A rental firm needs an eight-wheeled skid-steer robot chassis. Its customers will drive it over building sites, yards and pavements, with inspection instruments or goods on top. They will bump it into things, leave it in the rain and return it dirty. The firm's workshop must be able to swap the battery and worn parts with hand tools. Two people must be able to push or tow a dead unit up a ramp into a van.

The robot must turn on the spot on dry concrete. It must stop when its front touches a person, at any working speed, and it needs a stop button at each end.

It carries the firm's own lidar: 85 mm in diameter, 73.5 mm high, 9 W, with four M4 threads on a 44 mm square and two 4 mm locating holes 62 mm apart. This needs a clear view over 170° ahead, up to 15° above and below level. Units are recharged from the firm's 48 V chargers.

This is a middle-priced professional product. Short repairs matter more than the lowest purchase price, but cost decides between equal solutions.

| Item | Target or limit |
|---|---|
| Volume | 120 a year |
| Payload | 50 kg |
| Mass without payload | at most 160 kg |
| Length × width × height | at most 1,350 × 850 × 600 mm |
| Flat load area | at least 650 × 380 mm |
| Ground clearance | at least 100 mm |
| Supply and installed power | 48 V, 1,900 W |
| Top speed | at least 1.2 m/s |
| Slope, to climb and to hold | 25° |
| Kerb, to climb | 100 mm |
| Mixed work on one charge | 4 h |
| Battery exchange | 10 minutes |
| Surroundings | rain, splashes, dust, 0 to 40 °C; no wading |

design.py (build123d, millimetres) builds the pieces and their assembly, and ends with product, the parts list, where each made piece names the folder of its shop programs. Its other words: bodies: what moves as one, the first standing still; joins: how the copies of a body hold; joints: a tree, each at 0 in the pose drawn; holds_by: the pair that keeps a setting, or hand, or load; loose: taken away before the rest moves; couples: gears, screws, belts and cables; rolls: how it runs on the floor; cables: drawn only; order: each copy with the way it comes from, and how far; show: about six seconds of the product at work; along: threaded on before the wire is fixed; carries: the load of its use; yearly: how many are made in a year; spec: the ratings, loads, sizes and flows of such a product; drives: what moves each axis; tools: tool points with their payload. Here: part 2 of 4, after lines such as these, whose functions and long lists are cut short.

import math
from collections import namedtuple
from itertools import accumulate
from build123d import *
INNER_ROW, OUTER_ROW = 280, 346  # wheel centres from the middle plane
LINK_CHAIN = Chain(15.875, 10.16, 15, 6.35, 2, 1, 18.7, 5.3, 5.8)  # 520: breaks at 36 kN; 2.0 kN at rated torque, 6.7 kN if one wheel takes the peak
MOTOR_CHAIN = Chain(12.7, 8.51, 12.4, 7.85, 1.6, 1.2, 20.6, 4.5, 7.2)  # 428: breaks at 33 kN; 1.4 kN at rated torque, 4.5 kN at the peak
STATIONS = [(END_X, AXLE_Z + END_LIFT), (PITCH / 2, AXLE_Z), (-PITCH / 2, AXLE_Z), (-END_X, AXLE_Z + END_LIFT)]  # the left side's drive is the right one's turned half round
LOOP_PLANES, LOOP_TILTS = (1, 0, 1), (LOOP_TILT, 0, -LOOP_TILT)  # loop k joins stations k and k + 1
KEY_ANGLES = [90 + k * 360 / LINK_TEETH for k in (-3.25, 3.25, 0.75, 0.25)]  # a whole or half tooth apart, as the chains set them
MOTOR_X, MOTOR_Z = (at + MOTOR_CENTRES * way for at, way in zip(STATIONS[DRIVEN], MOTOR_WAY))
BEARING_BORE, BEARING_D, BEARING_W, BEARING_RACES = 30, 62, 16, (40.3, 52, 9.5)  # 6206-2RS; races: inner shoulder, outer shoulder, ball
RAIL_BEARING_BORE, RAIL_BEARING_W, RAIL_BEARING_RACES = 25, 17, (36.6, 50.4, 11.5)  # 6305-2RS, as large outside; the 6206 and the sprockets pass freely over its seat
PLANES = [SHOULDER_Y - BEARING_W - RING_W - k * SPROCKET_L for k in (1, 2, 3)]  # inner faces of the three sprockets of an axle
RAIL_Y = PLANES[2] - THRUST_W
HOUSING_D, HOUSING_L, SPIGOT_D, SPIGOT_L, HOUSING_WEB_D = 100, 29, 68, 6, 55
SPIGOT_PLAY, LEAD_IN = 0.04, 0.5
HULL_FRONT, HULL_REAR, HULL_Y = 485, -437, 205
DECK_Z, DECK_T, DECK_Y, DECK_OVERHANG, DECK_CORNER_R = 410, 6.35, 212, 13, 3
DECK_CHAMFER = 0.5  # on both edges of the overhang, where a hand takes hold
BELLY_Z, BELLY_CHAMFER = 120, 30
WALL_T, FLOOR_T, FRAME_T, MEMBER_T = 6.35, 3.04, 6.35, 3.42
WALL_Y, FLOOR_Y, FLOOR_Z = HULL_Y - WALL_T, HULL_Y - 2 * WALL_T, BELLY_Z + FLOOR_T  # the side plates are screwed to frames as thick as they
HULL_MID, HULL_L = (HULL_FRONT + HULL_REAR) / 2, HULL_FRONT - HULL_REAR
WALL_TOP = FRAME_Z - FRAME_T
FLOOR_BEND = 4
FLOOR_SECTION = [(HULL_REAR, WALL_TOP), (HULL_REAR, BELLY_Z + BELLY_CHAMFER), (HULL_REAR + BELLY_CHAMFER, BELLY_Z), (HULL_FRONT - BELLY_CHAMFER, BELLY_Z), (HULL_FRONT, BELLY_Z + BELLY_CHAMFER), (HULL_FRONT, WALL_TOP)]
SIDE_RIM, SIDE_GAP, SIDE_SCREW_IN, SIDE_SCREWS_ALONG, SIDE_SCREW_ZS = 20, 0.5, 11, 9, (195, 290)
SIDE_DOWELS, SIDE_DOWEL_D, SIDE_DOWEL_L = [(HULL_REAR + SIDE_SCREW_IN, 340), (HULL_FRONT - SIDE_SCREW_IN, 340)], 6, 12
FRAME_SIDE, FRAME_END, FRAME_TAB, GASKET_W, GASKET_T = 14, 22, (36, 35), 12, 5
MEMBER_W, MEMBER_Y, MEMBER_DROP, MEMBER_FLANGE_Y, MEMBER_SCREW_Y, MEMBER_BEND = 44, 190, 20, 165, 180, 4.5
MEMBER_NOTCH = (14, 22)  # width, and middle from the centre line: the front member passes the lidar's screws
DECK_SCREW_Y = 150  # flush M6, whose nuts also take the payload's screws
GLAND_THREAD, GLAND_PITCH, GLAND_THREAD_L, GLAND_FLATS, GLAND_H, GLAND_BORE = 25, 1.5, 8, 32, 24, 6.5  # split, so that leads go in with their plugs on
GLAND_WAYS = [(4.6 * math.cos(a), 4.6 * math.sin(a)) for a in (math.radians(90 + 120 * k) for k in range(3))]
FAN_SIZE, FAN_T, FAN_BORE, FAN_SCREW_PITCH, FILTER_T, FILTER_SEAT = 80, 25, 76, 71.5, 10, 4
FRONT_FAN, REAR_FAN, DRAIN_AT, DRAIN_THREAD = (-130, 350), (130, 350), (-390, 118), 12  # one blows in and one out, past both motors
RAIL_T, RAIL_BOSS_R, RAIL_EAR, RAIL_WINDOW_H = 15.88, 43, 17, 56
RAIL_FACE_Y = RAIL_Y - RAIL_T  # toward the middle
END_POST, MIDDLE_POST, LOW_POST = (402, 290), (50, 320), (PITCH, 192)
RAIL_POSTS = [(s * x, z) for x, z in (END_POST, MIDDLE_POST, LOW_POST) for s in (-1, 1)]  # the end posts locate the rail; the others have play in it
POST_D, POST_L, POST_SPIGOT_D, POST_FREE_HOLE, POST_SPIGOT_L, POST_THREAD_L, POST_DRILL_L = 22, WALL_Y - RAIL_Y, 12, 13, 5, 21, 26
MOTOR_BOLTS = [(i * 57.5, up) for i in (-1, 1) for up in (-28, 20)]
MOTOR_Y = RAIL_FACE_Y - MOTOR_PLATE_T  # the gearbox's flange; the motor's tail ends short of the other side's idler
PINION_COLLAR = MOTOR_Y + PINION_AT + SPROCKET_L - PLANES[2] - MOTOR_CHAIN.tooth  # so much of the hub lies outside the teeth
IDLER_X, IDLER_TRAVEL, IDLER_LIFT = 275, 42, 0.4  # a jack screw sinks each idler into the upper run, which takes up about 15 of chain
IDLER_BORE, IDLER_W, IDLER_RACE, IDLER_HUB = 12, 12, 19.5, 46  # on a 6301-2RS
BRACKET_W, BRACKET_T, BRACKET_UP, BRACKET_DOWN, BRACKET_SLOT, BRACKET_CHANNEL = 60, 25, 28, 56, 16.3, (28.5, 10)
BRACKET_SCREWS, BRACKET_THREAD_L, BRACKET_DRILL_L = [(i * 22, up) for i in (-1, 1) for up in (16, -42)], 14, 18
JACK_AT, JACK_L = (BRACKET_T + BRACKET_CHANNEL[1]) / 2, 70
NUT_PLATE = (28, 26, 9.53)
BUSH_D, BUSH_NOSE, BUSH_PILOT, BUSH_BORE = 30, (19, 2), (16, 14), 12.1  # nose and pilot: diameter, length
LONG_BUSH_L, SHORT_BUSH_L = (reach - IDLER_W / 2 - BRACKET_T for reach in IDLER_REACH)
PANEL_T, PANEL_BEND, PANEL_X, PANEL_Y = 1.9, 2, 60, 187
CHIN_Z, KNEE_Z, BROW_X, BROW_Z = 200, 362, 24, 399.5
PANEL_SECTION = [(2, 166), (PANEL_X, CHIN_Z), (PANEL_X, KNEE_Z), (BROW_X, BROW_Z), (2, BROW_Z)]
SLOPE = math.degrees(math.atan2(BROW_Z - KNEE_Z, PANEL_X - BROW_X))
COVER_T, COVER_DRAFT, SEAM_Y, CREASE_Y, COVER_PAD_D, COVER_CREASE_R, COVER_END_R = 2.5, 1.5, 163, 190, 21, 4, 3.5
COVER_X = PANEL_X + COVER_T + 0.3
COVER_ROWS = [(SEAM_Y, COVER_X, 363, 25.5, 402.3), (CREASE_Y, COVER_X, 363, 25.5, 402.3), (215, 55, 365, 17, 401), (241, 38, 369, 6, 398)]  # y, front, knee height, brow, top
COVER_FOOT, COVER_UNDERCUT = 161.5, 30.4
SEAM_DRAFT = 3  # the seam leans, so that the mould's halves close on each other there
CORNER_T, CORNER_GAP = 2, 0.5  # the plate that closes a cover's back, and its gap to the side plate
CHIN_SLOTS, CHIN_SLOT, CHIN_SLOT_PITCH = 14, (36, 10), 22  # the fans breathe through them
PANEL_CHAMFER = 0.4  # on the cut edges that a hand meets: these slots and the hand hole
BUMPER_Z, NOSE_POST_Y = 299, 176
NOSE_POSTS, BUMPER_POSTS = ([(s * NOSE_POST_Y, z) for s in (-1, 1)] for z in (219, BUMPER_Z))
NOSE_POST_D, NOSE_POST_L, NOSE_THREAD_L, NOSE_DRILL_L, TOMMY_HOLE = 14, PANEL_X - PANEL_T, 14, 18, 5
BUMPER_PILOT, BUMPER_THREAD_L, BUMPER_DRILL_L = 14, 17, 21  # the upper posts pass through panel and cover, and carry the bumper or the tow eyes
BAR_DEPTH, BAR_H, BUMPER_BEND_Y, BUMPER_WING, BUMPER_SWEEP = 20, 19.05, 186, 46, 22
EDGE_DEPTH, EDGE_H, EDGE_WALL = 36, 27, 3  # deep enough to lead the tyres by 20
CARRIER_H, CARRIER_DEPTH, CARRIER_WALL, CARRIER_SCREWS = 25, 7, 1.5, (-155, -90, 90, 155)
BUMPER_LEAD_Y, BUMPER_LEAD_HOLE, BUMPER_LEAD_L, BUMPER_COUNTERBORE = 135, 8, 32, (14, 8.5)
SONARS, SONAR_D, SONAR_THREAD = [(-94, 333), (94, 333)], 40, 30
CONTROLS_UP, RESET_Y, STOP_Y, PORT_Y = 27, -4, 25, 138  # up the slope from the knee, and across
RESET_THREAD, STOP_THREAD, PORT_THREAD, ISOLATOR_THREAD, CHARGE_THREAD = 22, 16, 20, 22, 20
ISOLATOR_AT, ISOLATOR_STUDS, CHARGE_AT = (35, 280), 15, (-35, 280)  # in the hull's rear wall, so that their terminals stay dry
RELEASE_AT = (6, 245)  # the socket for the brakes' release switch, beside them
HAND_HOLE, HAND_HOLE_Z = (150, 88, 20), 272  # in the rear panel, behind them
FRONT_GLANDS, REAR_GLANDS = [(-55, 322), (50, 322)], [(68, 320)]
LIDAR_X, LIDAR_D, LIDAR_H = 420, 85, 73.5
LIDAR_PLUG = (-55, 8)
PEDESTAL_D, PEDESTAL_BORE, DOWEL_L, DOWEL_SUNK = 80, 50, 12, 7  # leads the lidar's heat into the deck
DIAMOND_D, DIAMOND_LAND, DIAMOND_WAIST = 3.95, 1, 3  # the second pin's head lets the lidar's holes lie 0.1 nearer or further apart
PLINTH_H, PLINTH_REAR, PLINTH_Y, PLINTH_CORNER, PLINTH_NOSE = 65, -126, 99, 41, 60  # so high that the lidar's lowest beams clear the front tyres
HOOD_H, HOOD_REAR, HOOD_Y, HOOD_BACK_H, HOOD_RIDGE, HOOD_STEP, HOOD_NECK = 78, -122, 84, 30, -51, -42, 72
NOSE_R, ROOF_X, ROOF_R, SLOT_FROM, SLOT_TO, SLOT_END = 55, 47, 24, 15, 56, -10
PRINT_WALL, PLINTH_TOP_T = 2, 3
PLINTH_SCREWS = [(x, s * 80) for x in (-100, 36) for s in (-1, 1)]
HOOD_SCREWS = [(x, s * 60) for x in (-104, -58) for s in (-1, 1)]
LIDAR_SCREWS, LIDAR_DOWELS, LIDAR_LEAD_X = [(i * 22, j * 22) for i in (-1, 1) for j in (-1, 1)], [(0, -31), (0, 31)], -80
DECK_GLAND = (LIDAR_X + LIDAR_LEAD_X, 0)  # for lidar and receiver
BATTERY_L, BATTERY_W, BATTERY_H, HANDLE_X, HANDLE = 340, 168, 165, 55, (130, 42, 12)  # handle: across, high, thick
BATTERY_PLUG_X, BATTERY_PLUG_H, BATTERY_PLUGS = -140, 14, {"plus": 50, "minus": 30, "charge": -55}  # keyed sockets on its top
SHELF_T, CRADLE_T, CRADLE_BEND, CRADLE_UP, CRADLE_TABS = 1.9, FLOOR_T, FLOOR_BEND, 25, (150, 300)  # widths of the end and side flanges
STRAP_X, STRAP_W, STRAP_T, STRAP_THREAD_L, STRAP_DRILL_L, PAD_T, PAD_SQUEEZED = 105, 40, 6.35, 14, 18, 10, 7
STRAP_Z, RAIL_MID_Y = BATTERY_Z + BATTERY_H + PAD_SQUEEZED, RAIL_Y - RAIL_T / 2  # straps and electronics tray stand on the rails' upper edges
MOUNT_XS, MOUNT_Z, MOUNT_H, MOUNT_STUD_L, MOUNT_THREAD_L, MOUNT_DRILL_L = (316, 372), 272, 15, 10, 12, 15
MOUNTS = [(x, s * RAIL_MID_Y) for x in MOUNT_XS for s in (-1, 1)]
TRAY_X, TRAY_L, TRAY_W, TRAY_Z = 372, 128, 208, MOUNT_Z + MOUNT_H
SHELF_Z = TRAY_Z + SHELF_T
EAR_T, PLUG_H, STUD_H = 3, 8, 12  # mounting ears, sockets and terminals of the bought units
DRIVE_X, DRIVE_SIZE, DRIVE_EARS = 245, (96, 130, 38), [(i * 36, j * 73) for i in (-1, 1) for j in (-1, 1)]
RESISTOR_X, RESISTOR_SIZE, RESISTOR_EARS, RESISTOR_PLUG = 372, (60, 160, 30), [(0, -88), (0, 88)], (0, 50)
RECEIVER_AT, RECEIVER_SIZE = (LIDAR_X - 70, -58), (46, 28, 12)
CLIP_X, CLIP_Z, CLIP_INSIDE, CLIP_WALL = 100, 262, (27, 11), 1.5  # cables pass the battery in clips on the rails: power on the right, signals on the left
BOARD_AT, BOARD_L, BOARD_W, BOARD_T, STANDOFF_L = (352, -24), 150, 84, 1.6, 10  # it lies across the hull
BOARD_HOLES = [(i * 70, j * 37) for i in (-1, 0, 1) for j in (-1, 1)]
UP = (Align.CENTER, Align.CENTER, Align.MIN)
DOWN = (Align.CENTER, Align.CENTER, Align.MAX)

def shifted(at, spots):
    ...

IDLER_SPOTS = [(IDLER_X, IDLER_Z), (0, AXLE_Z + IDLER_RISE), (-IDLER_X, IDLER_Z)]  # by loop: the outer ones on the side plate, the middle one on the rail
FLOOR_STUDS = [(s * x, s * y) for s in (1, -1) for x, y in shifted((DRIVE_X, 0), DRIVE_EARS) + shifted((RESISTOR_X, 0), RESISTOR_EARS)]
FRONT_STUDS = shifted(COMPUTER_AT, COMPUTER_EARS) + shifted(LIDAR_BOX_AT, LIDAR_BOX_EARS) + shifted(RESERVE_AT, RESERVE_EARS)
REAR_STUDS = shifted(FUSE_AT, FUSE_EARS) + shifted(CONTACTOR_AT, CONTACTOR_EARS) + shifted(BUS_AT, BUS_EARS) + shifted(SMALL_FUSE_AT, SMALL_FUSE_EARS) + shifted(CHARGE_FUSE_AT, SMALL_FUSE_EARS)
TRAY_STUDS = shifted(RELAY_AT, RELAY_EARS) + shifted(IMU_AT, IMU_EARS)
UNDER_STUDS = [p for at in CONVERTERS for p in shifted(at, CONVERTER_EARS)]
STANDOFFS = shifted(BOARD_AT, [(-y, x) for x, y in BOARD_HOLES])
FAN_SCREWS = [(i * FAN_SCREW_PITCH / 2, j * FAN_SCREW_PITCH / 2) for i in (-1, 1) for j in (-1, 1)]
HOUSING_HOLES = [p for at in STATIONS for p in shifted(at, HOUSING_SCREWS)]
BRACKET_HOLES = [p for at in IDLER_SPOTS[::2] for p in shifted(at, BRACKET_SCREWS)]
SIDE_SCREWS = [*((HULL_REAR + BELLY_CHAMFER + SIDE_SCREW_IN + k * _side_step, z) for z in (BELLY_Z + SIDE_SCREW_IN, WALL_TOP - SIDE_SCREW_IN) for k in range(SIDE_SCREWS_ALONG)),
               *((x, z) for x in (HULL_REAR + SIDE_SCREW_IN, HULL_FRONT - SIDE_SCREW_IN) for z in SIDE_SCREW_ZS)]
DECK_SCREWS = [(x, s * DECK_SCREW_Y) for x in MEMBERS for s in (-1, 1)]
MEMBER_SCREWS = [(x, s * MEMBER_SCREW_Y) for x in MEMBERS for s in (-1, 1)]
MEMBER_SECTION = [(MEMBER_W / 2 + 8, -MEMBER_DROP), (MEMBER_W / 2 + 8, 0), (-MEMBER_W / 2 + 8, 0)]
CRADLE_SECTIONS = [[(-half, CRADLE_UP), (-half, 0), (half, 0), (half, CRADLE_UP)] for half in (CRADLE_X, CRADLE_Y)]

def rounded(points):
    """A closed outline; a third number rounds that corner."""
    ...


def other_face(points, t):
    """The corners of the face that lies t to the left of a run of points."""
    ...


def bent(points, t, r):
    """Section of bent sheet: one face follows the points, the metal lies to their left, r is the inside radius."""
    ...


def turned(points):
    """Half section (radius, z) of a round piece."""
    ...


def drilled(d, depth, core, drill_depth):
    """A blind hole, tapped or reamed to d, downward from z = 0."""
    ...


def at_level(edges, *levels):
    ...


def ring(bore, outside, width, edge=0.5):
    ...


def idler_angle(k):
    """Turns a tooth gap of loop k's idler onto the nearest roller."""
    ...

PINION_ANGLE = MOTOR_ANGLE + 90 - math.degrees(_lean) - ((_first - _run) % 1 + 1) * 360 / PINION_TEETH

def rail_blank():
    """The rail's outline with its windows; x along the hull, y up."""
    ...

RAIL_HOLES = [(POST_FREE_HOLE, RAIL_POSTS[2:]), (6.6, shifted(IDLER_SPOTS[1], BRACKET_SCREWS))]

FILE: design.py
RAIL_EDGE_HOLES = [*((s * STRAP_X, STRAP_Z, 6, STRAP_THREAD_L, 5, STRAP_DRILL_L) for s in (-1, 1)), *((s * x, MOUNT_Z, 4, MOUNT_THREAD_L, 3.3, MOUNT_DRILL_L) for s in (-1, 1) for x in MOUNT_XS)]


def make_inner_rail():
    """z = 0 faces the middle; bearings enter from there, posts from the other side."""
    with BuildPart() as rail:
        extrude(rail_blank(), amount=RAIL_T)
        with Locations(*[Location((x, z, 0), (180, 0, 0)) for x, z in STATIONS]):
            CounterSinkHole(BEARING_D / 2, BEARING_D / 2 + LEAD_IN, counter_sink_angle=90)
        with Locations(*[(x, z, RAIL_T) for x, z in RAIL_POSTS[:2]]):
            CounterSinkHole(POST_SPIGOT_D / 2, POST_SPIGOT_D / 2 + LEAD_IN, counter_sink_angle=90)
        for d, spots in [*RAIL_HOLES, (8, shifted((MOTOR_X, MOTOR_Z), MOTOR_BOLTS))]:
            with Locations(*spots):
                Hole(d / 2)
        for x, z, *sizes in RAIL_EDGE_HOLES:
            with Locations(Location((x, z, RAIL_T / 2), (-90, 0, 0))):
                add(drilled(*sizes), mode=Mode.SUBTRACT)
    return rail.part


def make_rail_post():
    """z = 0 is the middle."""
    r, spigot, shoulder, end = POST_D / 2, (POST_SPIGOT_D - SPIGOT_PLAY) / 2, POST_L / 2, POST_L / 2 + POST_SPIGOT_L
    with BuildPart() as post:
        revolve(turned([(0, 0), (r, 0), (r, shoulder - 0.5), (r - 0.5, shoulder), (spigot, shoulder), (spigot, end - 0.5), (spigot - 0.5, end), (0, end)]))
        with Locations((0, 0, end)):
            add(drilled(8, POST_THREAD_L, 6.8, POST_DRILL_L), mode=Mode.SUBTRACT)
        mirror(about=Plane.XY)
    return post.part


def make_tensioner_bracket():
    """Its back lies on z = 0 and y is up; the idler's bolt stands on the z axis while the chain is new."""
    with BuildPart() as bracket:
        with Locations((0, (BRACKET_UP - BRACKET_DOWN) / 2)):
            Box(BRACKET_W, BRACKET_UP + BRACKET_DOWN, BRACKET_T, align=UP)
            Box(BRACKET_CHANNEL[0], BRACKET_UP + BRACKET_DOWN, BRACKET_CHANNEL[1], align=UP, mode=Mode.SUBTRACT)  # the nut plate slides in it
        with BuildSketch():
            with Locations((0, -IDLER_TRAVEL / 2)):
                SlotCenterToCenter(IDLER_TRAVEL, BRACKET_SLOT, rotation=90)
        extrude(amount=BRACKET_T, mode=Mode.SUBTRACT)
        with Locations(*[Location((x, y, 0), (180, 0, 0)) for x, y in BRACKET_SCREWS]):
            add(drilled(6, BRACKET_THREAD_L, 5, BRACKET_DRILL_L), mode=Mode.SUBTRACT)
        with Locations(Location((0, BRACKET_UP, JACK_AT), (-90, 0, 0))):
            Hole(8 / 2, BRACKET_UP)
    return bracket.part


def make_nut_plate():
    """Takes an idler's bolt, which clamps the bush to the bracket."""
    with BuildPart() as plate:
        with BuildSketch():
            RectangleRounded(*NUT_PLATE[:2], 3)
        extrude(amount=NUT_PLATE[2])
        Hole(IDLER_BORE / 2)
    return plate.part


def idler_bush(length):
    """Its shoulder lies on z = 0; the jack screw bears on the pilot, the bearing's inner ring on the nose."""
    r, bore, nose, pilot = BUSH_D / 2, BUSH_BORE / 2, BUSH_NOSE[0] / 2, BUSH_PILOT[0] / 2
    with BuildPart() as bush:
        revolve(turned([(bore, -BUSH_PILOT[1]), (pilot - 0.5, -BUSH_PILOT[1]), (pilot, 0.5 - BUSH_PILOT[1]), (pilot, 0), (r, 0), (r, length - BUSH_NOSE[1]), (nose, length - BUSH_NOSE[1]), (nose, length), (bore, length)]))
    return bush.part


def make_short_bush():
    return idler_bush(SHORT_BUSH_L)


def make_long_bush():
    return idler_bush(LONG_BUSH_L)


# ================================================================ hull and deck
def side_blank(top=WALL_TOP):
    return rounded([(HULL_REAR, top), *[(*p, FLOOR_BEND + FLOOR_T) for p in FLOOR_SECTION[1:-1]], (HULL_FRONT, top)])


def side_frame_blank():
    window = other_face(FLOOR_SECTION, SIDE_RIM)
    with BuildSketch(mode=Mode.PRIVATE) as blank:
        add(side_blank())
        add(rounded([(x, min(z, WALL_TOP - SIDE_RIM), 8) for x, z in window]), mode=Mode.SUBTRACT)
    return blank.sketch


def make_side_frame():
    """Welded to the floor; a side's whole drive, built on its side plate, goes in through it."""
    with BuildPart() as frame:
        extrude(side_frame_blank(), amount=WALL_T)
        with Locations(*SIDE_SCREWS):
            Hole(6 / 2)
        with Locations(*SIDE_DOWELS):
            Hole(SIDE_DOWEL_D / 2)
    return frame.part


SIDE_SEATS = [(SPIGOT_D, STATIONS), (POST_SPIGOT_D, RAIL_POSTS)]
SIDE_HOLES = [(9, HOUSING_HOLES), (6.6, BRACKET_HOLES + SIDE_SCREWS), (SIDE_DOWEL_D + 0.2, SIDE_DOWELS)]


def make_side_plate():
    """x along the hull, y up; it fits either side, so its seats have a lead-in on both faces."""
    with BuildPart() as plate:
        extrude(side_blank(WALL_TOP - SIDE_GAP), amount=WALL_T)
        for d, spots in SIDE_SEATS:
            with Locations(*[place for x, z in spots for place in (Pos(x, z, WALL_T), Location((x, z, 0), (180, 0, 0)))]):
                CounterSinkHole(d / 2, d / 2 + LEAD_IN, WALL_T, counter_sink_angle=90)
        for d, spots in SIDE_HOLES:
            with Locations(*spots):
                Hole(d / 2)
    return plate.part


def end_wall_holes(fan, glands, studs):
    return [(5.5, NOSE_POSTS), (9, BUMPER_POSTS), (FAN_BORE, [fan]), (4.5, shifted(fan, FAN_SCREWS)), (GLAND_THREAD + 0.3, glands), (4, studs)]


FLOOR_HOLES = {"rear": [*end_wall_holes(REAR_FAN, REAR_GLANDS, REAR_STUDS), (ISOLATOR_THREAD + 0.3, [ISOLATOR_AT]), (CHARGE_THREAD + 0.3, [CHARGE_AT]), (RESET_THREAD + 0.3, [RELEASE_AT])],
               "belly": [(4, FLOOR_STUDS), (DRAIN_THREAD + 0.3, [DRAIN_AT])],
               "front": end_wall_holes(FRONT_FAN, FRONT_GLANDS, FRONT_STUDS)}


def make_floor():
    """Belly and both end walls in one sheet."""
    with BuildPart() as floor:
        extrude(Plane.XZ * bent(FLOOR_SECTION, FLOOR_T, FLOOR_BEND), amount=FLOOR_Y, both=True)
        for name, plane in (("rear", Plane.YZ.offset(HULL_REAR)), ("belly", Plane.XY.offset(BELLY_Z)), ("front", Plane.YZ.offset(HULL_FRONT - FLOOR_T))):
            with BuildSketch(plane):
                for d, spots in FLOOR_HOLES[name]:
                    with Locations(*spots):
                        Circle(d / 2)
            extrude(amount=FLOOR_T, mode=Mode.SUBTRACT)
    return floor.part


def frame_blank():
    with BuildSketch(mode=Mode.PRIVATE) as blank:
        with Locations((HULL_MID, 0)):
            Rectangle(HULL_L, 2 * HULL_Y)
            RectangleRounded(HULL_L - 2 * FRAME_END, 2 * (HULL_Y - FRAME_SIDE), 6, mode=Mode.SUBTRACT)
        with Locations(*[(x, math.copysign(HULL_Y - FRAME_TAB[1] / 2, y)) for x, y in MEMBER_SCREWS]):
            RectangleRounded(*FRAME_TAB, 6)  # tabs for the cross members
    return blank.sketch


def make_top_frame():
    with BuildPart() as frame:
        extrude(frame_blank(), amount=FRAME_T)
        with Locations(*MEMBER_SCREWS):
            Hole(4 / 2)
    return frame.part


def make_deck_gasket():
    with BuildPart() as gasket:
        with BuildSketch():
            RectangleRounded(HULL_L - 2, 2 * HULL_Y - 2, 4)
            RectangleRounded(HULL_L - 2 - 2 * GASKET_W, 2 * HULL_Y - 2 - 2 * GASKET_W, 2, mode=Mode.SUBTRACT)
        extrude(amount=GASKET_T)
    return gasket.part


def make_cross_member():
    """Its top, which stops the deck on the gasket, lies on z = 0."""
    with BuildPart() as member:
        extrude(Plane.XZ * bent(MEMBER_SECTION, MEMBER_T, MEMBER_BEND), amount=MEMBER_FLANGE_Y, both=True)
        with Locations((MEMBER_SECTION[-1][0], 0, 0)):
            Box(-2 * MEMBER_SECTION[-1][0], 2 * MEMBER_Y, MEMBER_T, align=(Align.MIN, Align.CENTER, Align.MAX))  # the ends that lie on the frame
        with GridLocations(0, 2 * MEMBER_SCREW_Y, 1, 2):
            CounterSinkHole(4.5 / 2, 9 / 2, counter_sink_angle=90)
        with GridLocations(0, 2 * DECK_SCREW_Y, 1, 2):
            Hole(8.7 / 2)  # for M6 clinch nuts
        with BuildSketch():
            with Locations(*[(MEMBER_SECTION[-1][0], s * MEMBER_NOTCH[1]) for s in (-1, 1)]):
                SlotOverall(2 * MEMBER_NOTCH[0], MEMBER_NOTCH[0])
        extrude(amount=-MEMBER_T, mode=Mode.SUBTRACT)
    return member.part


def deck_blank():
    with BuildSketch(mode=Mode.PRIVATE) as blank:
        with Locations((HULL_MID, 0)):
            RectangleRounded(HULL_L + 2 * DECK_OVERHANG, 2 * DECK_Y, DECK_CORNER_R)
        with Locations(*shifted((LIDAR_X, 0), PLINTH_SCREWS)):
            Circle(5.5 / 2, mode=Mode.SUBTRACT)
    return blank.sketch


def make_deck():
    """Its top lies on z = 0."""
    with BuildPart() as deck:
        extrude(deck_blank(), amount=-DECK_T)
        chamfer([edge for face in deck.faces().filter_by(Plane.XY) for edge in face.outer_wire().edges()], DECK_CHAMFER)
        with Locations(*DECK_SCREWS):
            CounterSinkHole(6.6 / 2, 13.5 / 2, counter_sink_angle=90)
        with Locations(*shifted((LIDAR_X, 0), LIDAR_SCREWS)):
            Hole(4.5 / 2)
        with Locations(DECK_GLAND):
            Hole(GLAND_THREAD / 2)
    return deck.part


# ================================================================ nose and tail
def on_slope(y):
    """A place on the sloping face of an end panel, z out of it."""
    a = math.radians(SLOPE)
    return Location((PANEL_X - CONTROLS_UP * math.cos(a), y, KNEE_Z + CONTROLS_UP * math.sin(a)), (0, SLOPE, 0))


def on_face(y, z, x=PANEL_X):
    """A place on the upright face of an end panel, z out of it."""
    return Location((x, y, z), (0, 90, 0))


REAR_FACE_HOLES = [(5.5, NOSE_POSTS), (BUMPER_PILOT + 0.5, BUMPER_POSTS), (SONAR_THREAD + 0.5, SONARS)]
REAR_SLOPE_HOLES = [(STOP_THREAD + 0.3, STOP_Y)]
FRONT_FACE_HOLES = [*REAR_FACE_HOLES, (BUMPER_LEAD_HOLE, [(BUMPER_LEAD_Y, BUMPER_Z)])]
FRONT_SLOPE_HOLES = [*REAR_SLOPE_HOLES, (RESET_THREAD + 0.3, RESET_Y), (PORT_THREAD + 0.3, PORT_Y)]
CHIN = [(a + b) / 2 for a, b in zip(*PANEL_SECTION[:2])]  # its middle


def end_panel(face_holes, slope_holes):
    (x0, z0), (x1, z1) = PANEL_SECTION[:2]
    chin = Plane((CHIN[0], 0, CHIN[1]), x_dir=(x1 - x0, 0, z1 - z0), z_dir=(z0 - z1, 0, x1 - x0))
    with BuildPart() as panel:
        extrude(Plane.XZ * bent(PANEL_SECTION, PANEL_T, PANEL_BEND), amount=PANEL_Y, both=True)
        for d, place in [(d, on_face(*at)) for d, spots in face_holes for at in spots] + [(d, on_slope(y)) for d, y in slope_holes]:
            with Locations(place):
                Hole(d / 2, PANEL_T + 0.1)
        with BuildSketch(chin):
            with GridLocations(0, CHIN_SLOT_PITCH, 1, CHIN_SLOTS):
                SlotOverall(*CHIN_SLOT)
        extrude(amount=2 * PANEL_T, both=True, mode=Mode.SUBTRACT)
        chamfer(panel.faces().filter_by(chin).sort_by(Axis(chin.origin, chin.z_dir))[0].inner_wires().edges(), PANEL_CHAMFER)
    return panel.part


def make_front_panel():
    return end_panel(FRONT_FACE_HOLES, FRONT_SLOPE_HOLES)


def make_rear_panel():
    with BuildPart() as panel:
        add(end_panel(REAR_FACE_HOLES, REAR_SLOPE_HOLES))
        with BuildSketch(Plane.YZ):
            with Locations((0, HAND_HOLE_Z)):
                RectangleRounded(*HAND_HOLE)
        extrude(amount=PANEL_X + PANEL_T, mode=Mode.SUBTRACT)
        chamfer(panel.edges(Select.NEW).filter_by(Plane.YZ), PANEL_CHAMFER)
    return panel.part


def cover_section(y, front, knee, brow, top, wall=0.0, lean=0.0):
    under, draft = (math.tan(math.radians(a)) for a in (COVER_UNDERCUT, COVER_DRAFT))
    points = [(-5, COVER_FOOT - 5 * under), (front, COVER_FOOT + front * under), (front, knee), (brow, top), (-5, top + (brow + 5) * draft)]
    foot, *creases, head = other_face(points, wall)
    return Location((0, y, 0), (0, 0, -lean)) * (Plane.XZ * rounded([foot, *((*p, COVER_CREASE_R - wall) for p in creases), head]))


def cover_body(wall):
    """The left cover as one solid or, given its wall, the room in it."""
    seam, crease, before, last = COVER_ROWS
    rows, lean = [(SEAM_Y - 10, *seam[1:]), crease], math.radians(SEAM_DRAFT)
    end = [b + (a - b) * wall / (last[0] - before[0]) for a, b in zip(before, last)]
    with BuildPart(mode=Mode.PRIVATE) as body:
        loft([*(cover_section(*row, wall) for row in (*rows, before)), cover_section(*end, wall, COVER_DRAFT)], ruled=True)
        fillet(body.faces().sort_by(Axis.Y)[-1].edges().filter_by(lambda e: e.center().X > -4), COVER_END_R - wall)
        if wall:
            with Locations(on_face(*NOSE_POSTS[1]), on_face(*BUMPER_POSTS[1])):
                Cylinder(COVER_PAD_D / 2, 1, align=UP, mode=Mode.SUBTRACT)  # pads that clamp the panel
        else:
            with BuildSketch(Plane.XZ.offset(2 - CREASE_Y)):  # the line beside the crease
                line = [(COVER_X + 1, BUMPER_Z), (COVER_X + 1, rows[0][2] + 0.4), (COVER_X - 20, rows[0][2] + 0.4 + 21 * math.tan(math.radians(SLOPE)))]
                add(rounded(line + other_face(line, 1.6)[::-1]))
            extrude(amount=1.5, mode=Mode.SUBTRACT)
        split(bisect_by=Plane.YZ)
        split(bisect_by=Plane((COVER_X, SEAM_Y, 0), z_dir=(-math.sin(lean), math.cos(lean), 0)))
    return body.part


COVER_HOLES = [(5.5, NOSE_POSTS[1]), (BUMPER_PILOT + 0.5, BUMPER_POSTS[1])]


def make_left_cover():
    with BuildPart() as cover:
        add(cover_body(0))
        add(cover_body(COVER_T), mode=Mode.SUBTRACT)
        for d, at in COVER_HOLES:
            with Locations(on_face(*at, COVER_X)):
                Hole(d / 2, 10)
    return cover.part


def make_right_cover():
    with BuildPart() as cover:
        add(mirror(make_left_cover(), about=Plane.XZ, mode=Mode.PRIVATE))
    return cover.part


def make_corner_plate():
    """Cemented to a cover's rim, it closes the back beside the hull; x across the hull, y up."""
    (y0, *_, top0), (y1, *_, top1), inner = *COVER_ROWS[-2:], HULL_Y + CORNER_GAP
    with BuildPart() as plate:
        extrude(rounded([(inner, COVER_FOOT), (y1, COVER_FOOT, COVER_END_R), (y1, top1, COVER_END_R), (y0, top0), (inner, top0)]), amount=CORNER_T / 2, both=True)
    return plate.part


def make_nose_post():
    with BuildPart() as post:
        Cylinder(NOSE_POST_D / 2, NOSE_POST_L, align=UP)
        chamfer(post.edges().filter_by(GeomType.CIRCLE), 0.5)
        with Locations(Location((0, 0, NOSE_POST_L)), Rot(180, 0, 0)):
            add(drilled(5, NOSE_THREAD_L, 4.2, NOSE_DRILL_L), mode=Mode.SUBTRACT)
        with Locations(Location((0, 0, NOSE_POST_L / 2), (0, 90, 0))):
            Hole(TOMMY_HOLE / 2)  # a pin in it holds the post while its screw is tightened
    return post.part


def make_bumper_post():
    r, pilot = POST_D / 2, BUMPER_PILOT / 2
    with BuildPart() as post:
        revolve(turned([(0, 0), (r - 0.5, 0), (r, 0.5), (r, NOSE_POST_L - 0.5), (r - 0.5, NOSE_POST_L), (pilot, NOSE_POST_L), (pilot, COVER_X - 0.5), (pilot - 0.5, COVER_X), (0, COVER_X)]))
        with Locations(Location((0, 0, COVER_X)), Rot(180, 0, 0)):
            add(drilled(8, BUMPER_THREAD_L, 6.8, BUMPER_DRILL_L), mode=Mode.SUBTRACT)
        with Locations(Location((0, 0, COVER_X / 2), (0, 90, 0))):
            Hole(TOMMY_HOLE / 2)
    return post.part


def make_tow_eye():
    """DIN 580 M8; its collar seats on z = 0."""
    with BuildPart() as eye:
        revolve(turned([(0, -13), (3.25, -13), (4, -12.25), (4, 0), (10, 0), (10, 2.7), (2.2, 6), (0, 6)]))
        with Locations(Location((0, 0, 18), (90, 0, 0))):
            Torus(14, 4)
    return eye.part


def bumper_line(short=0.0):
    """The bar's front, from left to right; short: by how much it stops before the ends."""
    wing, sweep = BUMPER_WING - short, math.radians(BUMPER_SWEEP)
    x, y = BAR_DEPTH - wing * math.sin(sweep), BUMPER_BEND_Y + wing * math.cos(sweep)
    return [(x, y), (BAR_DEPTH, BUMPER_BEND_Y), (BAR_DEPTH, -BUMPER_BEND_Y), (x, -y)]


def bumper_strip(near, far, short=0.0):
    """The plan of what lies between these distances ahead of the bar, with mitred corners."""
    return rounded(other_face(bumper_line(short), near) + other_face(bumper_line(short), far)[::-1])


def bar_blank():
    front = bumper_line()
    heel = other_face(front, -BAR_DEPTH / 2)[0]
    return rounded([*front, (heel[0], -heel[1], 2), (0, -CREASE_Y - 2), (0, CREASE_Y + 2), (*heel, 2)])


def make_bumper_bar():
    """Its back lies on x = 0."""
    with BuildPart() as bar:
        extrude(bar_blank(), amount=BAR_H / 2, both=True)
        with Locations(*[on_face(y, 0, BAR_DEPTH) for y, _ in BUMPER_POSTS]):
            CounterBoreHole(9 / 2, BUMPER_COUNTERBORE[0] / 2, BUMPER_COUNTERBORE[1])
        with Locations(on_face(BUMPER_LEAD_Y, 0, BAR_DEPTH)):
            Hole(BUMPER_LEAD_HOLE / 2)
        with Locations(*[on_face(y, 0, BAR_DEPTH) for y in CARRIER_SCREWS]):
            add(drilled(4, 9, 3.3, 12), mode=Mode.SUBTRACT)
    return bar.part


def make_edge_carrier():
    """The C rail that the edge's two legs clip into."""
    with BuildPart() as rail:
        extrude(bumper_strip(0, CARRIER_DEPTH), amount=CARRIER_H / 2, both=True)
        extrude(bumper_strip(CARRIER_WALL, CARRIER_DEPTH - CARRIER_WALL, -1), amount=CARRIER_H / 2 - CARRIER_WALL, both=True, mode=Mode.SUBTRACT)
        extrude(bumper_strip(CARRIER_WALL, CARRIER_DEPTH + 1, -1), amount=CARRIER_H / 2 - CARRIER_WALL - 0.8, both=True, mode=Mode.SUBTRACT)
        for d, spots in ((4.5, CARRIER_SCREWS), (BUMPER_LEAD_HOLE, [BUMPER_LEAD_Y]), (BUMPER_COUNTERBORE[0], [y for y, _ in BUMPER_POSTS])):
            with Locations(*[on_face(y, 0, BAR_DEPTH + CARRIER_WALL) for y in spots]):
                Hole(d / 2, CARRIER_WALL)
    return rail.part


def make_safety_edge():
    """Hollow rubber profile with closed ends and vulcanised mitres, as it lies in its carrier."""
    leg = CARRIER_H / 2 - CARRIER_WALL
    with BuildPart() as edge:
        extrude(bumper_strip(CARRIER_DEPTH, EDGE_DEPTH), amount=EDGE_H / 2, both=True)
        fillet([e for e in at_level(edge.edges(), -EDGE_H / 2, EDGE_H / 2) if min((e @ k).X for k in (0, 1)) > BAR_DEPTH + CARRIER_DEPTH + 1], 6)
        extrude(bumper_strip(CARRIER_DEPTH + EDGE_WALL, EDGE_DEPTH - EDGE_WALL, EDGE_WALL), amount=EDGE_H / 2 - 4, both=True, mode=Mode.SUBTRACT)
        extrude(bumper_strip(CARRIER_WALL + 1, CARRIER_DEPTH), amount=leg - 0.8, both=True)  # legs
        extrude(bumper_strip(CARRIER_WALL + 1, CARRIER_DEPTH - CARRIER_WALL), amount=leg, both=True)  # their barbs
        extrude(bumper_strip(0, CARRIER_DEPTH, -1), amount=leg - 3.5, both=True, mode=Mode.SUBTRACT)
        with Locations(on_face(BUMPER_LEAD_Y, 0, BAR_DEPTH + CARRIER_DEPTH)):
            Cylinder(BUMPER_LEAD_HOLE / 2 - 0.2, BUMPER_LEAD_L + CARRIER_DEPTH, align=DOWN)  # the sleeve of its cable
    return edge.part


def make_sonar():
    """The bezel seats on z = 0."""
    r = SONAR_D / 2
    with BuildPart() as sonar:
        revolve(turned([(0, -28), (SONAR_THREAD / 2, -28), (SONAR_THREAD / 2, 0), (r, 0), (r, 4.5, 2), (r - 5, 4.5), (r - 8, 1.5), (8.5, 1.5), (8, 4), (0, 4)]))
        with Locations((0, 0, -28)):
            Cylinder(4, 5, align=DOWN)
    return sonar.part


def panel_nut(thread, flats, height):
    """Behind a panel whose front is z = 0."""
    with BuildPart() as nut:
        with BuildSketch(Plane.XY.offset(-PANEL_T)):
            RegularPolygon(flats / 2, 6, major_radius=False, rotation=30)
            Circle(thread / 2, mode=Mode.SUBTRACT)
        extrude(amount=-height)
    return nut.part


def make_reset_switch():
    with BuildPart() as body:
        revolve(turned([(0, -26), (10, -26), (10, -16), (RESET_THREAD / 2, -16), (RESET_THREAD / 2, 0), (12.5, 0), (12.5, 4), (11, 6), (8.6, 6), (8.6, 0.4), (0, 0.4)]))
        with Locations((0, 0, -26)):
            Cylinder(3.5, 4, align=DOWN)  # the sleeve of its potted cable
    return body.part


def make_reset_button():
    with BuildPart() as button:
        revolve(turned([(0, 3.5), (8.5, 3.5), (8.5, 8, 1), (0, 8)]))
    return button.part


def make_stop_switch():
    with BuildPart() as body:
        revolve(turned([(0, -24), (7.5, -24), (7.5, -9.5), (STOP_THREAD / 2, -9.5), (STOP_THREAD / 2, 0), (10, 0), (10, 5, 1.2), (6.7, 5), (6.7, 0), (0, 0)]))
        with Locations((0, 0, -24)):
            Cylinder(3.5, 6, align=DOWN)  # the sleeve of its potted cable
    return body.part


def make_stop_mushroom():
    with BuildPart() as head:
        revolve(turned([(0, 4.2), (6.55, 4.2), (6.55, 15), (14, 15, 1), (14, 22, 5), (0, 24)]))
    return head.part


def make_service_port():
    with BuildPart() as port:
        revolve(turned([(0, -22), (PORT_THREAD / 2, -22), (PORT_THREAD / 2, 0), (13, 0), (13, 2.5), (0, 2.5)]))
        with Locations((0, 0, 2.5)):
            Box(5.5, 12.5, 12, align=DOWN, mode=Mode.SUBTRACT)  # USB A
    return port.part


def make_port_cap():
    with BuildPart() as cap:
        revolve(turned([(0, 2.5), (12.6, 2.5), (12.6, 0), (16, 0), (16, 4, 2), (0, 4)]))
    return cap.part

def make_isolator():
    """The body lies behind the wall, whose outside is z = 0."""
    with BuildPart() as body:
        revolve(turned([(0, -34), (27, -34), (27, -FLOOR_T), (ISOLATOR_THREAD / 2, -FLOOR_T), (ISOLATOR_THREAD / 2, 10), (5.1, 10), (5.1, 3.1), (7.1, 3.1), (7.1, -0.1), (0, -0.1)]))
        with Locations((0, -ISOLATOR_STUDS, -34), (0, ISOLATOR_STUDS, -34)):
            Cylinder(4, 12, align=DOWN)
    return body.part


def make_isolator_spindle():
    with BuildPart() as spindle:
        revolve(turned([(0, 0), (7, 0), (7, 3), (5, 3), (5, 12), (0, 12)]))
        with Locations((0, 0, 12)):
            Box(7, 7, 9, align=UP)
    return spindle.part


def make_isolator_handle():
    with BuildPart() as handle:
        with BuildSketch(Plane.XY.offset(12)):
            SlotOverall(44, 14)
        extrude(amount=12)
        fillet(at_level(handle.edges(), 24), 2)
        with Locations((0, 0, 12)):
            Box(6.95, 6.95, 9, align=UP, mode=Mode.SUBTRACT)  # tight on the square of the spindle
    return handle.part


def make_charge_socket():
    """Two female contacts; the wall's outside is z = 0."""
    with BuildPart() as socket:
        revolve(turned([(0, -11), (10, -11), (10, -6), (13, -6), (13, -FLOOR_T), (CHARGE_THREAD / 2, -FLOOR_T), (CHARGE_THREAD / 2, 11), (0, 11)]))
        with Locations((0, -5.5, -11), (0, 5.5, -11)):
            Cylinder(1.75, 5, align=DOWN)
        with Locations((0, -5.5, 11), (0, 5.5, 11)):
            Hole(2.5 / 2, 10)
    return socket.part


def make_release_socket():
    """Takes the lead of the brakes' release switch; its flange seats on z = 0."""
    with BuildPart() as socket:
        revolve(turned([(0, -26), (10, -26), (10, -16), (RESET_THREAD / 2, -16), (RESET_THREAD / 2, 0), (12.5, 0), (12.5, 4), (8, 4), (8, 12), (0, 12)]))
        with Locations((0, 0, -26)):
            Cylinder(3.5, 4, align=DOWN)  # the sleeve of its potted cable
        with Locations((0, 4, 12), (-3.5, -2, 12), (3.5, -2, 12)):
            Hole(2 / 2, 10)
    return socket.part


def make_cable_gland():
    """Its sealing ring lies on z = 0."""
    r = GLAND_FLATS / 2
    with BuildPart() as gland:
        revolve(turned([(0, -GLAND_THREAD_L), (GLAND_THREAD / 2, -GLAND_THREAD_L), (GLAND_THREAD / 2, 0), (r - 0.3, 0), (r - 0.3, GLAND_H, 3), (0, GLAND_H)]))
        with BuildSketch(Plane.XY.offset(1)):
            RegularPolygon(r, 6, major_radius=False)
        extrude(amount=GLAND_H / 2)
        with Locations(*GLAND_WAYS):
            Hole(GLAND_BORE / 2)
    return gland.part


def make_fan():
    with BuildPart() as fan:
        with BuildSketch():
            RectangleRounded(FAN_SIZE, FAN_SIZE, 4)
            Circle(FAN_BORE / 2, mode=Mode.SUBTRACT)
            Circle(16)
            with Locations(*FAN_SCREWS):
                Circle(4.5 / 2, mode=Mode.SUBTRACT)
        extrude(amount=FAN_T)
        with PolarLocations(0, 2, start_angle=45, angular_range=180):
            Box(FAN_BORE + 2, 4, 2.5, align=UP)  # struts
        with PolarLocations(0, 7):
            add(Location((25, 0, FAN_T / 2 + 1), (45, 0, 0)) * Box(22, 20, 1.2, mode=Mode.PRIVATE))
    return fan.part


def make_fan_filter():
    with BuildPart() as guard:
        with BuildSketch():
            RectangleRounded(FAN_SIZE + 4, FAN_SIZE + 4, 5)
            with Locations(*FAN_SCREWS):
                Circle(4.5 / 2, mode=Mode.SUBTRACT)
        extrude(amount=FILTER_SEAT)
        Cylinder(FAN_SIZE / 2 + 1, FILTER_T, align=UP)
        Cylinder(FAN_BORE / 2, FILTER_T - 2, align=UP, mode=Mode.SUBTRACT)
        with BuildSketch():
            with GridLocations(0, 7, 1, 10):
                Rectangle(FAN_BORE, 5)
            Circle(FAN_BORE / 2 - 1, mode=Mode.INTERSECT)
        extrude(amount=FILTER_T, mode=Mode.SUBTRACT)
    return guard.part


def make_drain_plug():
    with BuildPart() as plug:
        with BuildSketch():
            RegularPolygon(17 / 2, 6, major_radius=False)
        extrude(amount=5)
        Cylinder(DRAIN_THREAD / 2, 7, align=DOWN)
    return plug.part


# ================================================================ lidar
def plinth_plan(inset=0.0):
    with BuildSketch(mode=Mode.PRIVATE) as plan:
        with BuildLine():
            y, corner = PLINTH_Y - inset, PLINTH_CORNER - inset
            Polyline((corner, y), (PLINTH_REAR + inset, y), (PLINTH_REAR + inset, -y), (corner, -y))
            ThreePointArc((corner, -y), (PLINTH_NOSE - inset, 0), (corner, y))
        make_face()
        fillet(plan.vertices().group_by(Axis.X)[0], 10 - inset)
        fillet(plan.vertices().group_by(Axis.X)[-1], 5 - inset)
    return plan.sketch


def make_lidar_plinth():
    with BuildPart() as plinth:
        extrude(plinth_plan(), amount=PLINTH_H, dir=(0, 0, 1))
        fillet(at_level(plinth.edges(), PLINTH_H), 3)
        extrude(plinth_plan(PRINT_WALL), amount=PLINTH_H - PLINTH_TOP_T, dir=(0, 0, 1), mode=Mode.SUBTRACT)
        with Locations(*PLINTH_SCREWS):
            Cylinder(6, PLINTH_H - 1, align=UP)
            Cylinder(6 / 2, 12, align=UP, mode=Mode.SUBTRACT)  # for M5 inserts
        with Locations((-36, 0, PLINTH_H - 1), (10, 0, PLINTH_H - 1)):
            Box(PRINT_WALL, 2 * PLINTH_Y - 3, 14, align=DOWN)  # ribs
        with Locations(*[(x, y, PLINTH_H) for x, y in HOOD_SCREWS]):
            Hole(4.5 / 2, PLINTH_TOP_T)
        with BuildSketch(Plane.XY.offset(PLINTH_H)):  # it lifts off over the lidar, its plug and its cable
            Circle(LIDAR_D / 2 + 1)
            with Locations((LIDAR_LEAD_X, 0)):
                RectangleRounded(64, 100, 10)
            Rectangle(-LIDAR_LEAD_X, 30, align=(Align.MAX, Align.CENTER))
        extrude(amount=-PLINTH_H, mode=Mode.SUBTRACT)
        with Locations((PLINTH_REAR, -50), (PLINTH_REAR, 50)):
            Box(10, 14, 6, mode=Mode.SUBTRACT)  # drains
    return plinth.part


def make_lidar_pedestal():
    with BuildPart() as pedestal:
        add(ring(PEDESTAL_BORE, PEDESTAL_D, PLINTH_H))
        with Locations(*LIDAR_SCREWS):
            Hole(5 / 2)
        with Locations(*[(x, y, PLINTH_H) for x, y in LIDAR_DOWELS]):
            add(drilled(4, DOWEL_SUNK + 2.5, 3.8, DOWEL_SUNK + 3), mode=Mode.SUBTRACT)
    return pedestal.part


def make_diamond_pin():
    """A round shank and a relieved head. It is bonded in with its two lands along x, square to the line to the round dowel."""
    r, land, waist = DIAMOND_D / 2, DIAMOND_LAND / 2, DIAMOND_WAIST / 2
    reach = math.sqrt(r ** 2 - land ** 2)
    half = [(0, waist), (reach, land), (r + 1, 0), (reach, -land)]
    with BuildPart() as pin:
        add(stud(DIAMOND_D, DOWEL_L, both=True))
        with BuildSketch(Plane.XY.offset(DOWEL_SUNK - LEAD_IN)):  # the four flats
            Circle(DIAMOND_D)
            add(rounded(half + [(-x, -y) for x, y in half]), mode=Mode.SUBTRACT)
        extrude(amount=DOWEL_L, mode=Mode.SUBTRACT)
    return pin.part


def hood_body(wall):
    """The hood as one solid or, given its wall, the room in it."""
    below = -1 if wall else 0
    side = other_face([(HOOD_STEP, HOOD_H), (HOOD_RIDGE, HOOD_H), (HOOD_REAR + 3, HOOD_BACK_H), (HOOD_REAR, 0)], wall)
    half = [(HOOD_STEP - 5, HOOD_NECK - wall), (HOOD_STEP + 3 - wall, HOOD_NECK - wall, 2), (HOOD_STEP + 10 - wall, NOSE_R - wall, 6), (ROOF_X - wall, NOSE_R - wall, ROOF_R - wall)]
    with BuildPart(mode=Mode.PRIVATE) as body:
        with BuildSketch(Plane.XZ):  # the rear block with its sloping back
            add(rounded([(HOOD_STEP - wall, side[0][1]), side[1], (*side[2], 22 - wall), (side[3][0], below), (HOOD_STEP - wall, below)]))
        extrude(amount=HOOD_Y - wall, both=True)
        if not wall:
            fillet([e for e in body.edges() if abs(e.center().Y) > HOOD_Y - 0.1 and e.center().Z > 1 and e.center().X < HOOD_STEP - 1], 2.5)
        with BuildSketch(Plane.XY.offset(below)):  # the nose, with its roof
            add(rounded(half + [(p[0], -p[1], *p[2:]) for p in half[::-1]]))
        extrude(amount=HOOD_H - wall - below)
        with Locations((0, 0, below)):
            Box(100, 200, SLOT_FROM + 2, align=(Align.MIN, Align.CENTER, Align.MIN), mode=Mode.SUBTRACT)
        with BuildSketch(Plane.XY.offset(below)):  # the round sill under the window
            Circle(NOSE_R - wall)
            split(bisect_by=Plane.YZ)
        extrude(amount=SLOT_FROM + 2)
        with BuildSketch(Plane.XZ):  # the window
            with Locations((SLOT_END + 75, (SLOT_FROM + SLOT_TO) / 2)):
                SlotOverall(150 + 2 * wall, SLOT_TO - SLOT_FROM + 2 * wall)
        extrude(amount=HOOD_Y, both=True, mode=Mode.SUBTRACT)
    return body.part


def make_lidar_hood():
    with BuildPart() as hood:
        add(hood_body(0))
        add(hood_body(PRINT_WALL), mode=Mode.SUBTRACT)
        Cylinder(LIDAR_D / 2 + 0.5, SLOT_TO + 2 * PRINT_WALL, align=UP, mode=Mode.SUBTRACT)
        with BuildSketch():  # bosses, each tied to the wall
            with Locations(*HOOD_SCREWS):
                Circle(5.5)
            with Locations(*[(x, math.copysign(abs(y) + HOOD_Y - 1, y) / 2) for x, y in HOOD_SCREWS]):
                Rectangle(3, HOOD_Y - 1 - abs(HOOD_SCREWS[0][1]))
        extrude(amount=13)
        with Locations(*HOOD_SCREWS):
            Cylinder(5 / 2, 10, align=UP, mode=Mode.SUBTRACT)  # for M4 inserts
    return hood.part


def make_lidar():
    r = LIDAR_D / 2
    with BuildPart() as lidar:
        revolve(turned([(0, 0), (r, 0), (r, SLOT_FROM), (r - 0.7, SLOT_FROM), (r - 0.7, SLOT_TO + 1), (r, SLOT_TO + 1), (r, LIDAR_H, 2), (0, LIDAR_H)]))
        with Locations(Location((LIDAR_PLUG[0], 0, LIDAR_PLUG[1]), (0, 90, 0))):
            Cylinder(6, 15, align=UP)
        with Locations(*LIDAR_SCREWS, *LIDAR_DOWELS):
            Cylinder(4 / 2, 9, align=UP, mode=Mode.SUBTRACT)
    return lidar.part


# ================================================================ battery and electrics
def make_battery():
    across, high, thick = HANDLE
    with BuildPart() as battery:
        Box(BATTERY_L, BATTERY_W, BATTERY_H, align=UP)
        fillet(battery.edges(), 4)
        with BuildSketch(Plane.YZ.offset(-HANDLE_X), Plane.YZ.offset(HANDLE_X)):
            with Locations((0, BATTERY_H)):
                RectangleRounded(across, 2 * high, 18)
                RectangleRounded(across - 2 * thick, 2 * (high - thick), 8, mode=Mode.SUBTRACT)
        extrude(amount=thick / 2 + 2, both=True)
        with Locations((BATTERY_PLUG_X, (BATTERY_PLUGS["plus"] + BATTERY_PLUGS["minus"]) / 2, BATTERY_H)):
            Box(22, 47, BATTERY_PLUG_H, align=UP)
        with Locations((BATTERY_PLUG_X, BATTERY_PLUGS["charge"], BATTERY_H)):
            Box(10, 18, BATTERY_PLUG_H, align=UP)
    return battery.part


def make_battery_tray():
    """Its four flanges locate the battery."""
    with BuildPart() as tray:
        for plane, section, width in zip((Plane.XZ, Plane.YZ), CRADLE_SECTIONS, CRADLE_TABS):
            extrude(plane * bent(section, CRADLE_T, CRADLE_BEND), amount=width / 2, both=True)
    return tray.part


def make_battery_strap():
    """Across the hull, from rail to rail."""
    with BuildPart() as strap:
        with BuildSketch():
            RectangleRounded(STRAP_W, 2 * RAIL_Y, 5)
            with GridLocations(0, 2 * RAIL_MID_Y, 1, 2):
                Circle(6.6 / 2, mode=Mode.SUBTRACT)
        extrude(amount=STRAP_T)
    return strap.part


def make_battery_pad():
    with BuildPart() as pad:
        with BuildSketch():
            RectangleRounded(STRAP_W - 4, BATTERY_W - 12, 3)
        extrude(amount=PAD_T)
    return pad.part


TRAY_HOLES = [(4.5, MOUNTS), (4, TRAY_STUDS + UNDER_STUDS), (4.2, STANDOFFS)]


def make_electronics_tray():
    with BuildPart() as tray:
        with BuildSketch():
            with Locations((TRAY_X, 0)):
                RectangleRounded(TRAY_L, TRAY_W, 4)
            with Locations((sum(MOUNT_XS) / 2, 0)):
                RectangleRounded(MOUNT_XS[1] - MOUNT_XS[0] + 16, 2 * RAIL_Y, 6)  # the ears that stand on the mounts
            with Locations((END_POST[0], -RAIL_FACE_Y), (END_POST[0], RAIL_FACE_Y)):
                RectangleRounded(22, 18, 3, mode=Mode.SUBTRACT)  # passes the rails' bolts
            for d, spots in TRAY_HOLES:
                with Locations(*spots):
                    Circle(d / 2, mode=Mode.SUBTRACT)
        extrude(amount=SHELF_T)
    return tray.part


def make_controller_board():
    with BuildPart() as board:
        with BuildSketch():
            Rectangle(BOARD_L, BOARD_W)
            with Locations(*BOARD_HOLES):
                Circle(3.2 / 2, mode=Mode.SUBTRACT)
        extrude(amount=BOARD_T)
    return board.part


def make_cable_clip():
    """Its adhesive base lies on z = 0, and the cables pass along x."""
    wide, deep = CLIP_INSIDE
    with BuildPart() as clip:
        Box(24, wide + 5, CLIP_WALL, align=UP)
        with BuildSketch(Plane.YZ):
            with Locations((0, CLIP_WALL + deep / 2 + 0.5)):
                RectangleRounded(wide + 2 * CLIP_WALL, deep + 2 * CLIP_WALL, 3)
                RectangleRounded(wide, deep, 1.5, mode=Mode.SUBTRACT)
        extrude(amount=5, both=True)
    return clip.part


def make_rubber_mount():
    with BuildPart() as mount:
        Cylinder(7.5, MOUNT_H, align=UP)
        Cylinder(4 / 2, MOUNT_STUD_L, align=DOWN)
        with Locations((0, 0, MOUNT_H)):
            Hole(4 / 2, 5)
    return mount.part


def cased(size, ears, plugs=(), plug=(12, 12, 8), fins=0):
    """A bought unit on a base with mounting ears, standing on z = 0, with sockets or terminals on its top."""
    length, width, height = size
    with BuildPart() as unit:
        Box(length, width, height, align=UP)
        fillet(unit.edges().filter_by(Axis.Z), 3)
        if fins:
            with Locations((0, 0, height)):
                with GridLocations(length / (fins + 1), 0, fins, 1):
                    Box(length / (fins + 1) / 2, width, 8, mode=Mode.SUBTRACT)
        with BuildSketch():
            RectangleRounded(max(length, 2 * max(x for x, _ in ears) + 12), max(width, 2 * max(y for _, y in ears) + 12), 3)
            with Locations(*ears):
                Circle(4.5 / 2, mode=Mode.SUBTRACT)
        extrude(amount=EAR_T)
        for x, y in plugs:
            with Locations((x, y, height - 4)):
                if len(plug) == 2:
                    Cylinder(plug[0] / 2, plug[1] + 4, align=UP)
                else:
                    Box(*plug[:2], plug[2] + 4, align=UP)
    return unit.part


def make_receiver():
    with BuildPart() as receiver:
        Box(*RECEIVER_SIZE, align=UP)
        fillet(receiver.edges().filter_by(Axis.Z), 3)
        with Locations((0, 0, RECEIVER_SIZE[2])):
            Box(12, 8, PLUG_H, align=UP)
    return receiver.part


# ================================================================ fasteners
def screw(d, length, head, socket=0.0, depth=0.0):
    """head: its half section from the shank to the axis."""
    with BuildPart() as part:
        revolve(turned([(0, -length), (d / 2 - 0.12 * min(d, 5), -length), (d / 2, 0.12 * min(d, 5) - length), *head]))
        if socket:
            with BuildSketch(Plane.XY.offset(head[-1][1])):
                RegularPolygon(socket / 2, 6, major_radius=False)
            extrude(amount=-depth, mode=Mode.SUBTRACT)
    return part.part


def button_screw(d, length):  # ISO 7380
    across, socket = {3: (5.7, 2), 4: (7.6, 2.5), 5: (9.5, 3), 6: (10.5, 4), 8: (14, 5), 10: (17.5, 6)}[d]
    r, k = across / 2, 0.55 * d
    return screw(d, length, [(d / 2, 0), (r, 0), (r, 0.15 * k), (0.9 * r, 0.42 * k), (0.7 * r, 0.75 * k), (0.44 * r, k), (0, k)], socket, 0.6 * k)


def cap_screw(d, length):  # ISO 4762
    across, socket = {4: (7, 3), 5: (8.5, 4), 6: (10, 5), 8: (13, 6)}[d]
    return screw(d, length, [(d / 2, 0), (across / 2, 0), (across / 2, 0.9 * d), (across / 2 - 0.1 * d, d), (0, d)], socket, 0.55 * d)


def countersunk_screw(d, length):  # ISO 10642
    return screw(d, length, [(d / 2, -0.62 * d), (1.12 * d, 0), (0, 0)], {4: 2.5, 6: 4}[d], 0.4 * d)


FLANGED = {4: (7, 10, 4.6), 8: (13, 18, 8.1), 10: (15, 22.3, 9.2), 16: (24, 34.5, 16)}  # across flats, flange, height


def flanged(d, length=0):
    """A DIN 6921 flange bolt or, without a length, a DIN 6923 flange nut."""
    flats, flange, height = FLANGED[d]
    with BuildPart() as part:
        with BuildSketch():
            RegularPolygon(flats / 2, 6, major_radius=False)
        extrude(amount=height)
        Cone(0.475 * flats + 1.732 * height, 0.475 * flats, height, align=UP, mode=Mode.INTERSECT)
        revolve(turned([(0, 0), (flange / 2, 0), (flange / 2, 0.15 * d), (flats / 2 - 0.2, 0.15 * d + 0.22 * (flange - flats)), (0, 0.15 * d + 0.22 * (flange - flats))]))
        if length:
            add(screw(d, length, [(d / 2, 0), (0, 0)]))
        else:
            Hole(d / 2)
    return part.part


HEXAGONS = {8: (13, 5.3, 6.8), 12: (18, 7.5, 10.8)}  # across flats, head, nut


def hexagon(d, length=0):
    """An ISO 4017 bolt or, without a length, an ISO 4032 nut."""
    flats, head, nut = HEXAGONS[d]
    height = head if length else nut
    with BuildPart() as part:
        with BuildSketch():
            RegularPolygon(flats / 2, 6, major_radius=False)
        extrude(amount=height)
        Cone(0.475 * flats + 1.732 * height, 0.475 * flats, height, align=UP, mode=Mode.INTERSECT)
        if length:
            add(screw(d, length, [(d / 2, 0), (0, 0)]))
        else:
            Hole(d / 2)
    return part.part


def stud(d, length, both=False):
    """A stud or, with both ends chamfered, a dowel."""
    with BuildPart() as part:
        Cylinder(d / 2, length, align=UP)
        chamfer(at_level(part.edges(), length, 0 if both else length), 0.1 * d)
    return part.part


def bush(thread, *steps):
    """Inserts, standoffs, washers and clinch nuts; steps: diameter, from, to."""
    with BuildPart() as part:
        for d, low, high in steps:
            with Locations((0, 0, low)):
                Cylinder(d / 2, high - low, align=UP)
        Hole(thread / 2)
    return part.part


# ================================================================ places
SIDES = [Location(), Rot(0, 0, 180)]  # right, left
ENDS = [Pos(HULL_FRONT, 0, 0), Pos(HULL_REAR, 0, 0) * Rot(0, 0, 180)]  # nose, tail
FLIP = Rot(180, 0, 0)
AXLES = [(side, station) for side in (0, 1) for station in range(4)]


def outward(side, x, y, z, angle=0.0):
    """A place y from the middle plane on that side, with its z axis pointing outward."""
    return SIDES[side] * Location((x, -y, z), (90, 0, 0)) * Rot(0, 0, angle)


def on_axle(side, station, y, turning=True):
    x, z = STATIONS[station]
    return outward(side, x, y, z, KEY_ANGLES[station] * turning)


def row_of(side, station):
    return OUTER_ROW if (side + station) % 2 else INNER_ROW


def on_tensioner(side, k):
    """The back of loop k's bracket, on the side plate or on the rail, with its z axis pointing at the chain."""
    x, z = IDLER_SPOTS[k]
    return outward(side, x, WALL_Y, z) * Rot(0, 180, 0) if LOOP_PLANES[k] else outward(side, x, RAIL_Y, z)


def on_end_wall(front, y, z):
    """A place on the inside of an end wall, with its z axis pointing into the hull."""
    return Location(Plane((HULL_FRONT - FLOOR_T if front else HULL_REAR + FLOOR_T, y, z), x_dir=(0, -1 if front else 1, 0), z_dir=(-1 if front else 1, 0, 0)))


WHEELS = [on_axle(*a, row_of(*a)) for a in AXLES]
MOTORS = [outward(side, MOTOR_X, MOTOR_Y, MOTOR_Z) for side in (0, 1)]
PINIONS = [outward(side, MOTOR_X, PLANES[2] + MOTOR_CHAIN.tooth, MOTOR_Z, PINION_ANGLE) * FLIP for side in (0, 1)]
SHAFT_ENDS = [*(on_axle(*a, RAIL_Y - RAIL_BEARING_W) * FLIP for a in AXLES), *(place * FLIP * Pos(0, 0, PINION_COLLAR) for place in PINIONS)]  # where the end plates lie
FILLING = [("spacer", "link", "spacer"), ("link", "link", "wheel"), ("link", "link", "spacer"), ("spacer", "link", "spacer")]  # what each station carries in the three planes
SEATS = {kind: [(a, plane) for a in AXLES for plane in range(3) if FILLING[a[1]][plane] == kind] for kind in ("link", "wheel", "spacer")}
LOOPS = [(side, k) for side in (0, 1) for k in range(3)]
CHAINS = {(side, k): outward(side, STATIONS[k + 1][0], PLANES[LOOP_PLANES[k]] + LINK_CHAIN.tooth / 2, STATIONS[k + 1][1], LOOP_TILTS[k]) * Rot(180 * (k == 2), 0, 0) for side, k in LOOPS}
IDLERS = [outward(side, IDLER_SPOTS[k][0], PLANES[LOOP_PLANES[k]], IDLER_SPOTS[k][1], idler_angle(k)) for side, k in LOOPS]
TENSIONERS = [on_tensioner(*loop) for loop in LOOPS]
OUTER_TENSIONERS, MIDDLE_TENSIONERS = ([on_tensioner(side, k) for side, k in LOOPS if LOOP_PLANES[k] == plane] for plane in (1, 0))
JACK = Location((0, 0, JACK_AT), (-90, 0, 0))  # in a bracket, z up
DRIVES, RESISTORS = ([side * Pos(x, 0, FLOOR_Z) for side in SIDES] for x in (DRIVE_X, RESISTOR_X))
STRAPS = [Pos(s * STRAP_X, 0, STRAP_Z) for s in (-1, 1)]
STUD_PLACES = ([Pos(x, y, FLOOR_Z) for x, y in FLOOR_STUDS] + [on_end_wall(True, *at) for at in FRONT_STUDS] + [on_end_wall(False, *at) for at in REAR_STUDS],
               [Pos(x, y, SHELF_Z) for x, y in TRAY_STUDS] + [Pos(x, y, TRAY_Z) * FLIP for x, y in UNDER_STUDS])
PLINTH, HOOD = Pos(LIDAR_X, 0, DECK_Z), Pos(LIDAR_X, 0, DECK_Z + PLINTH_H)
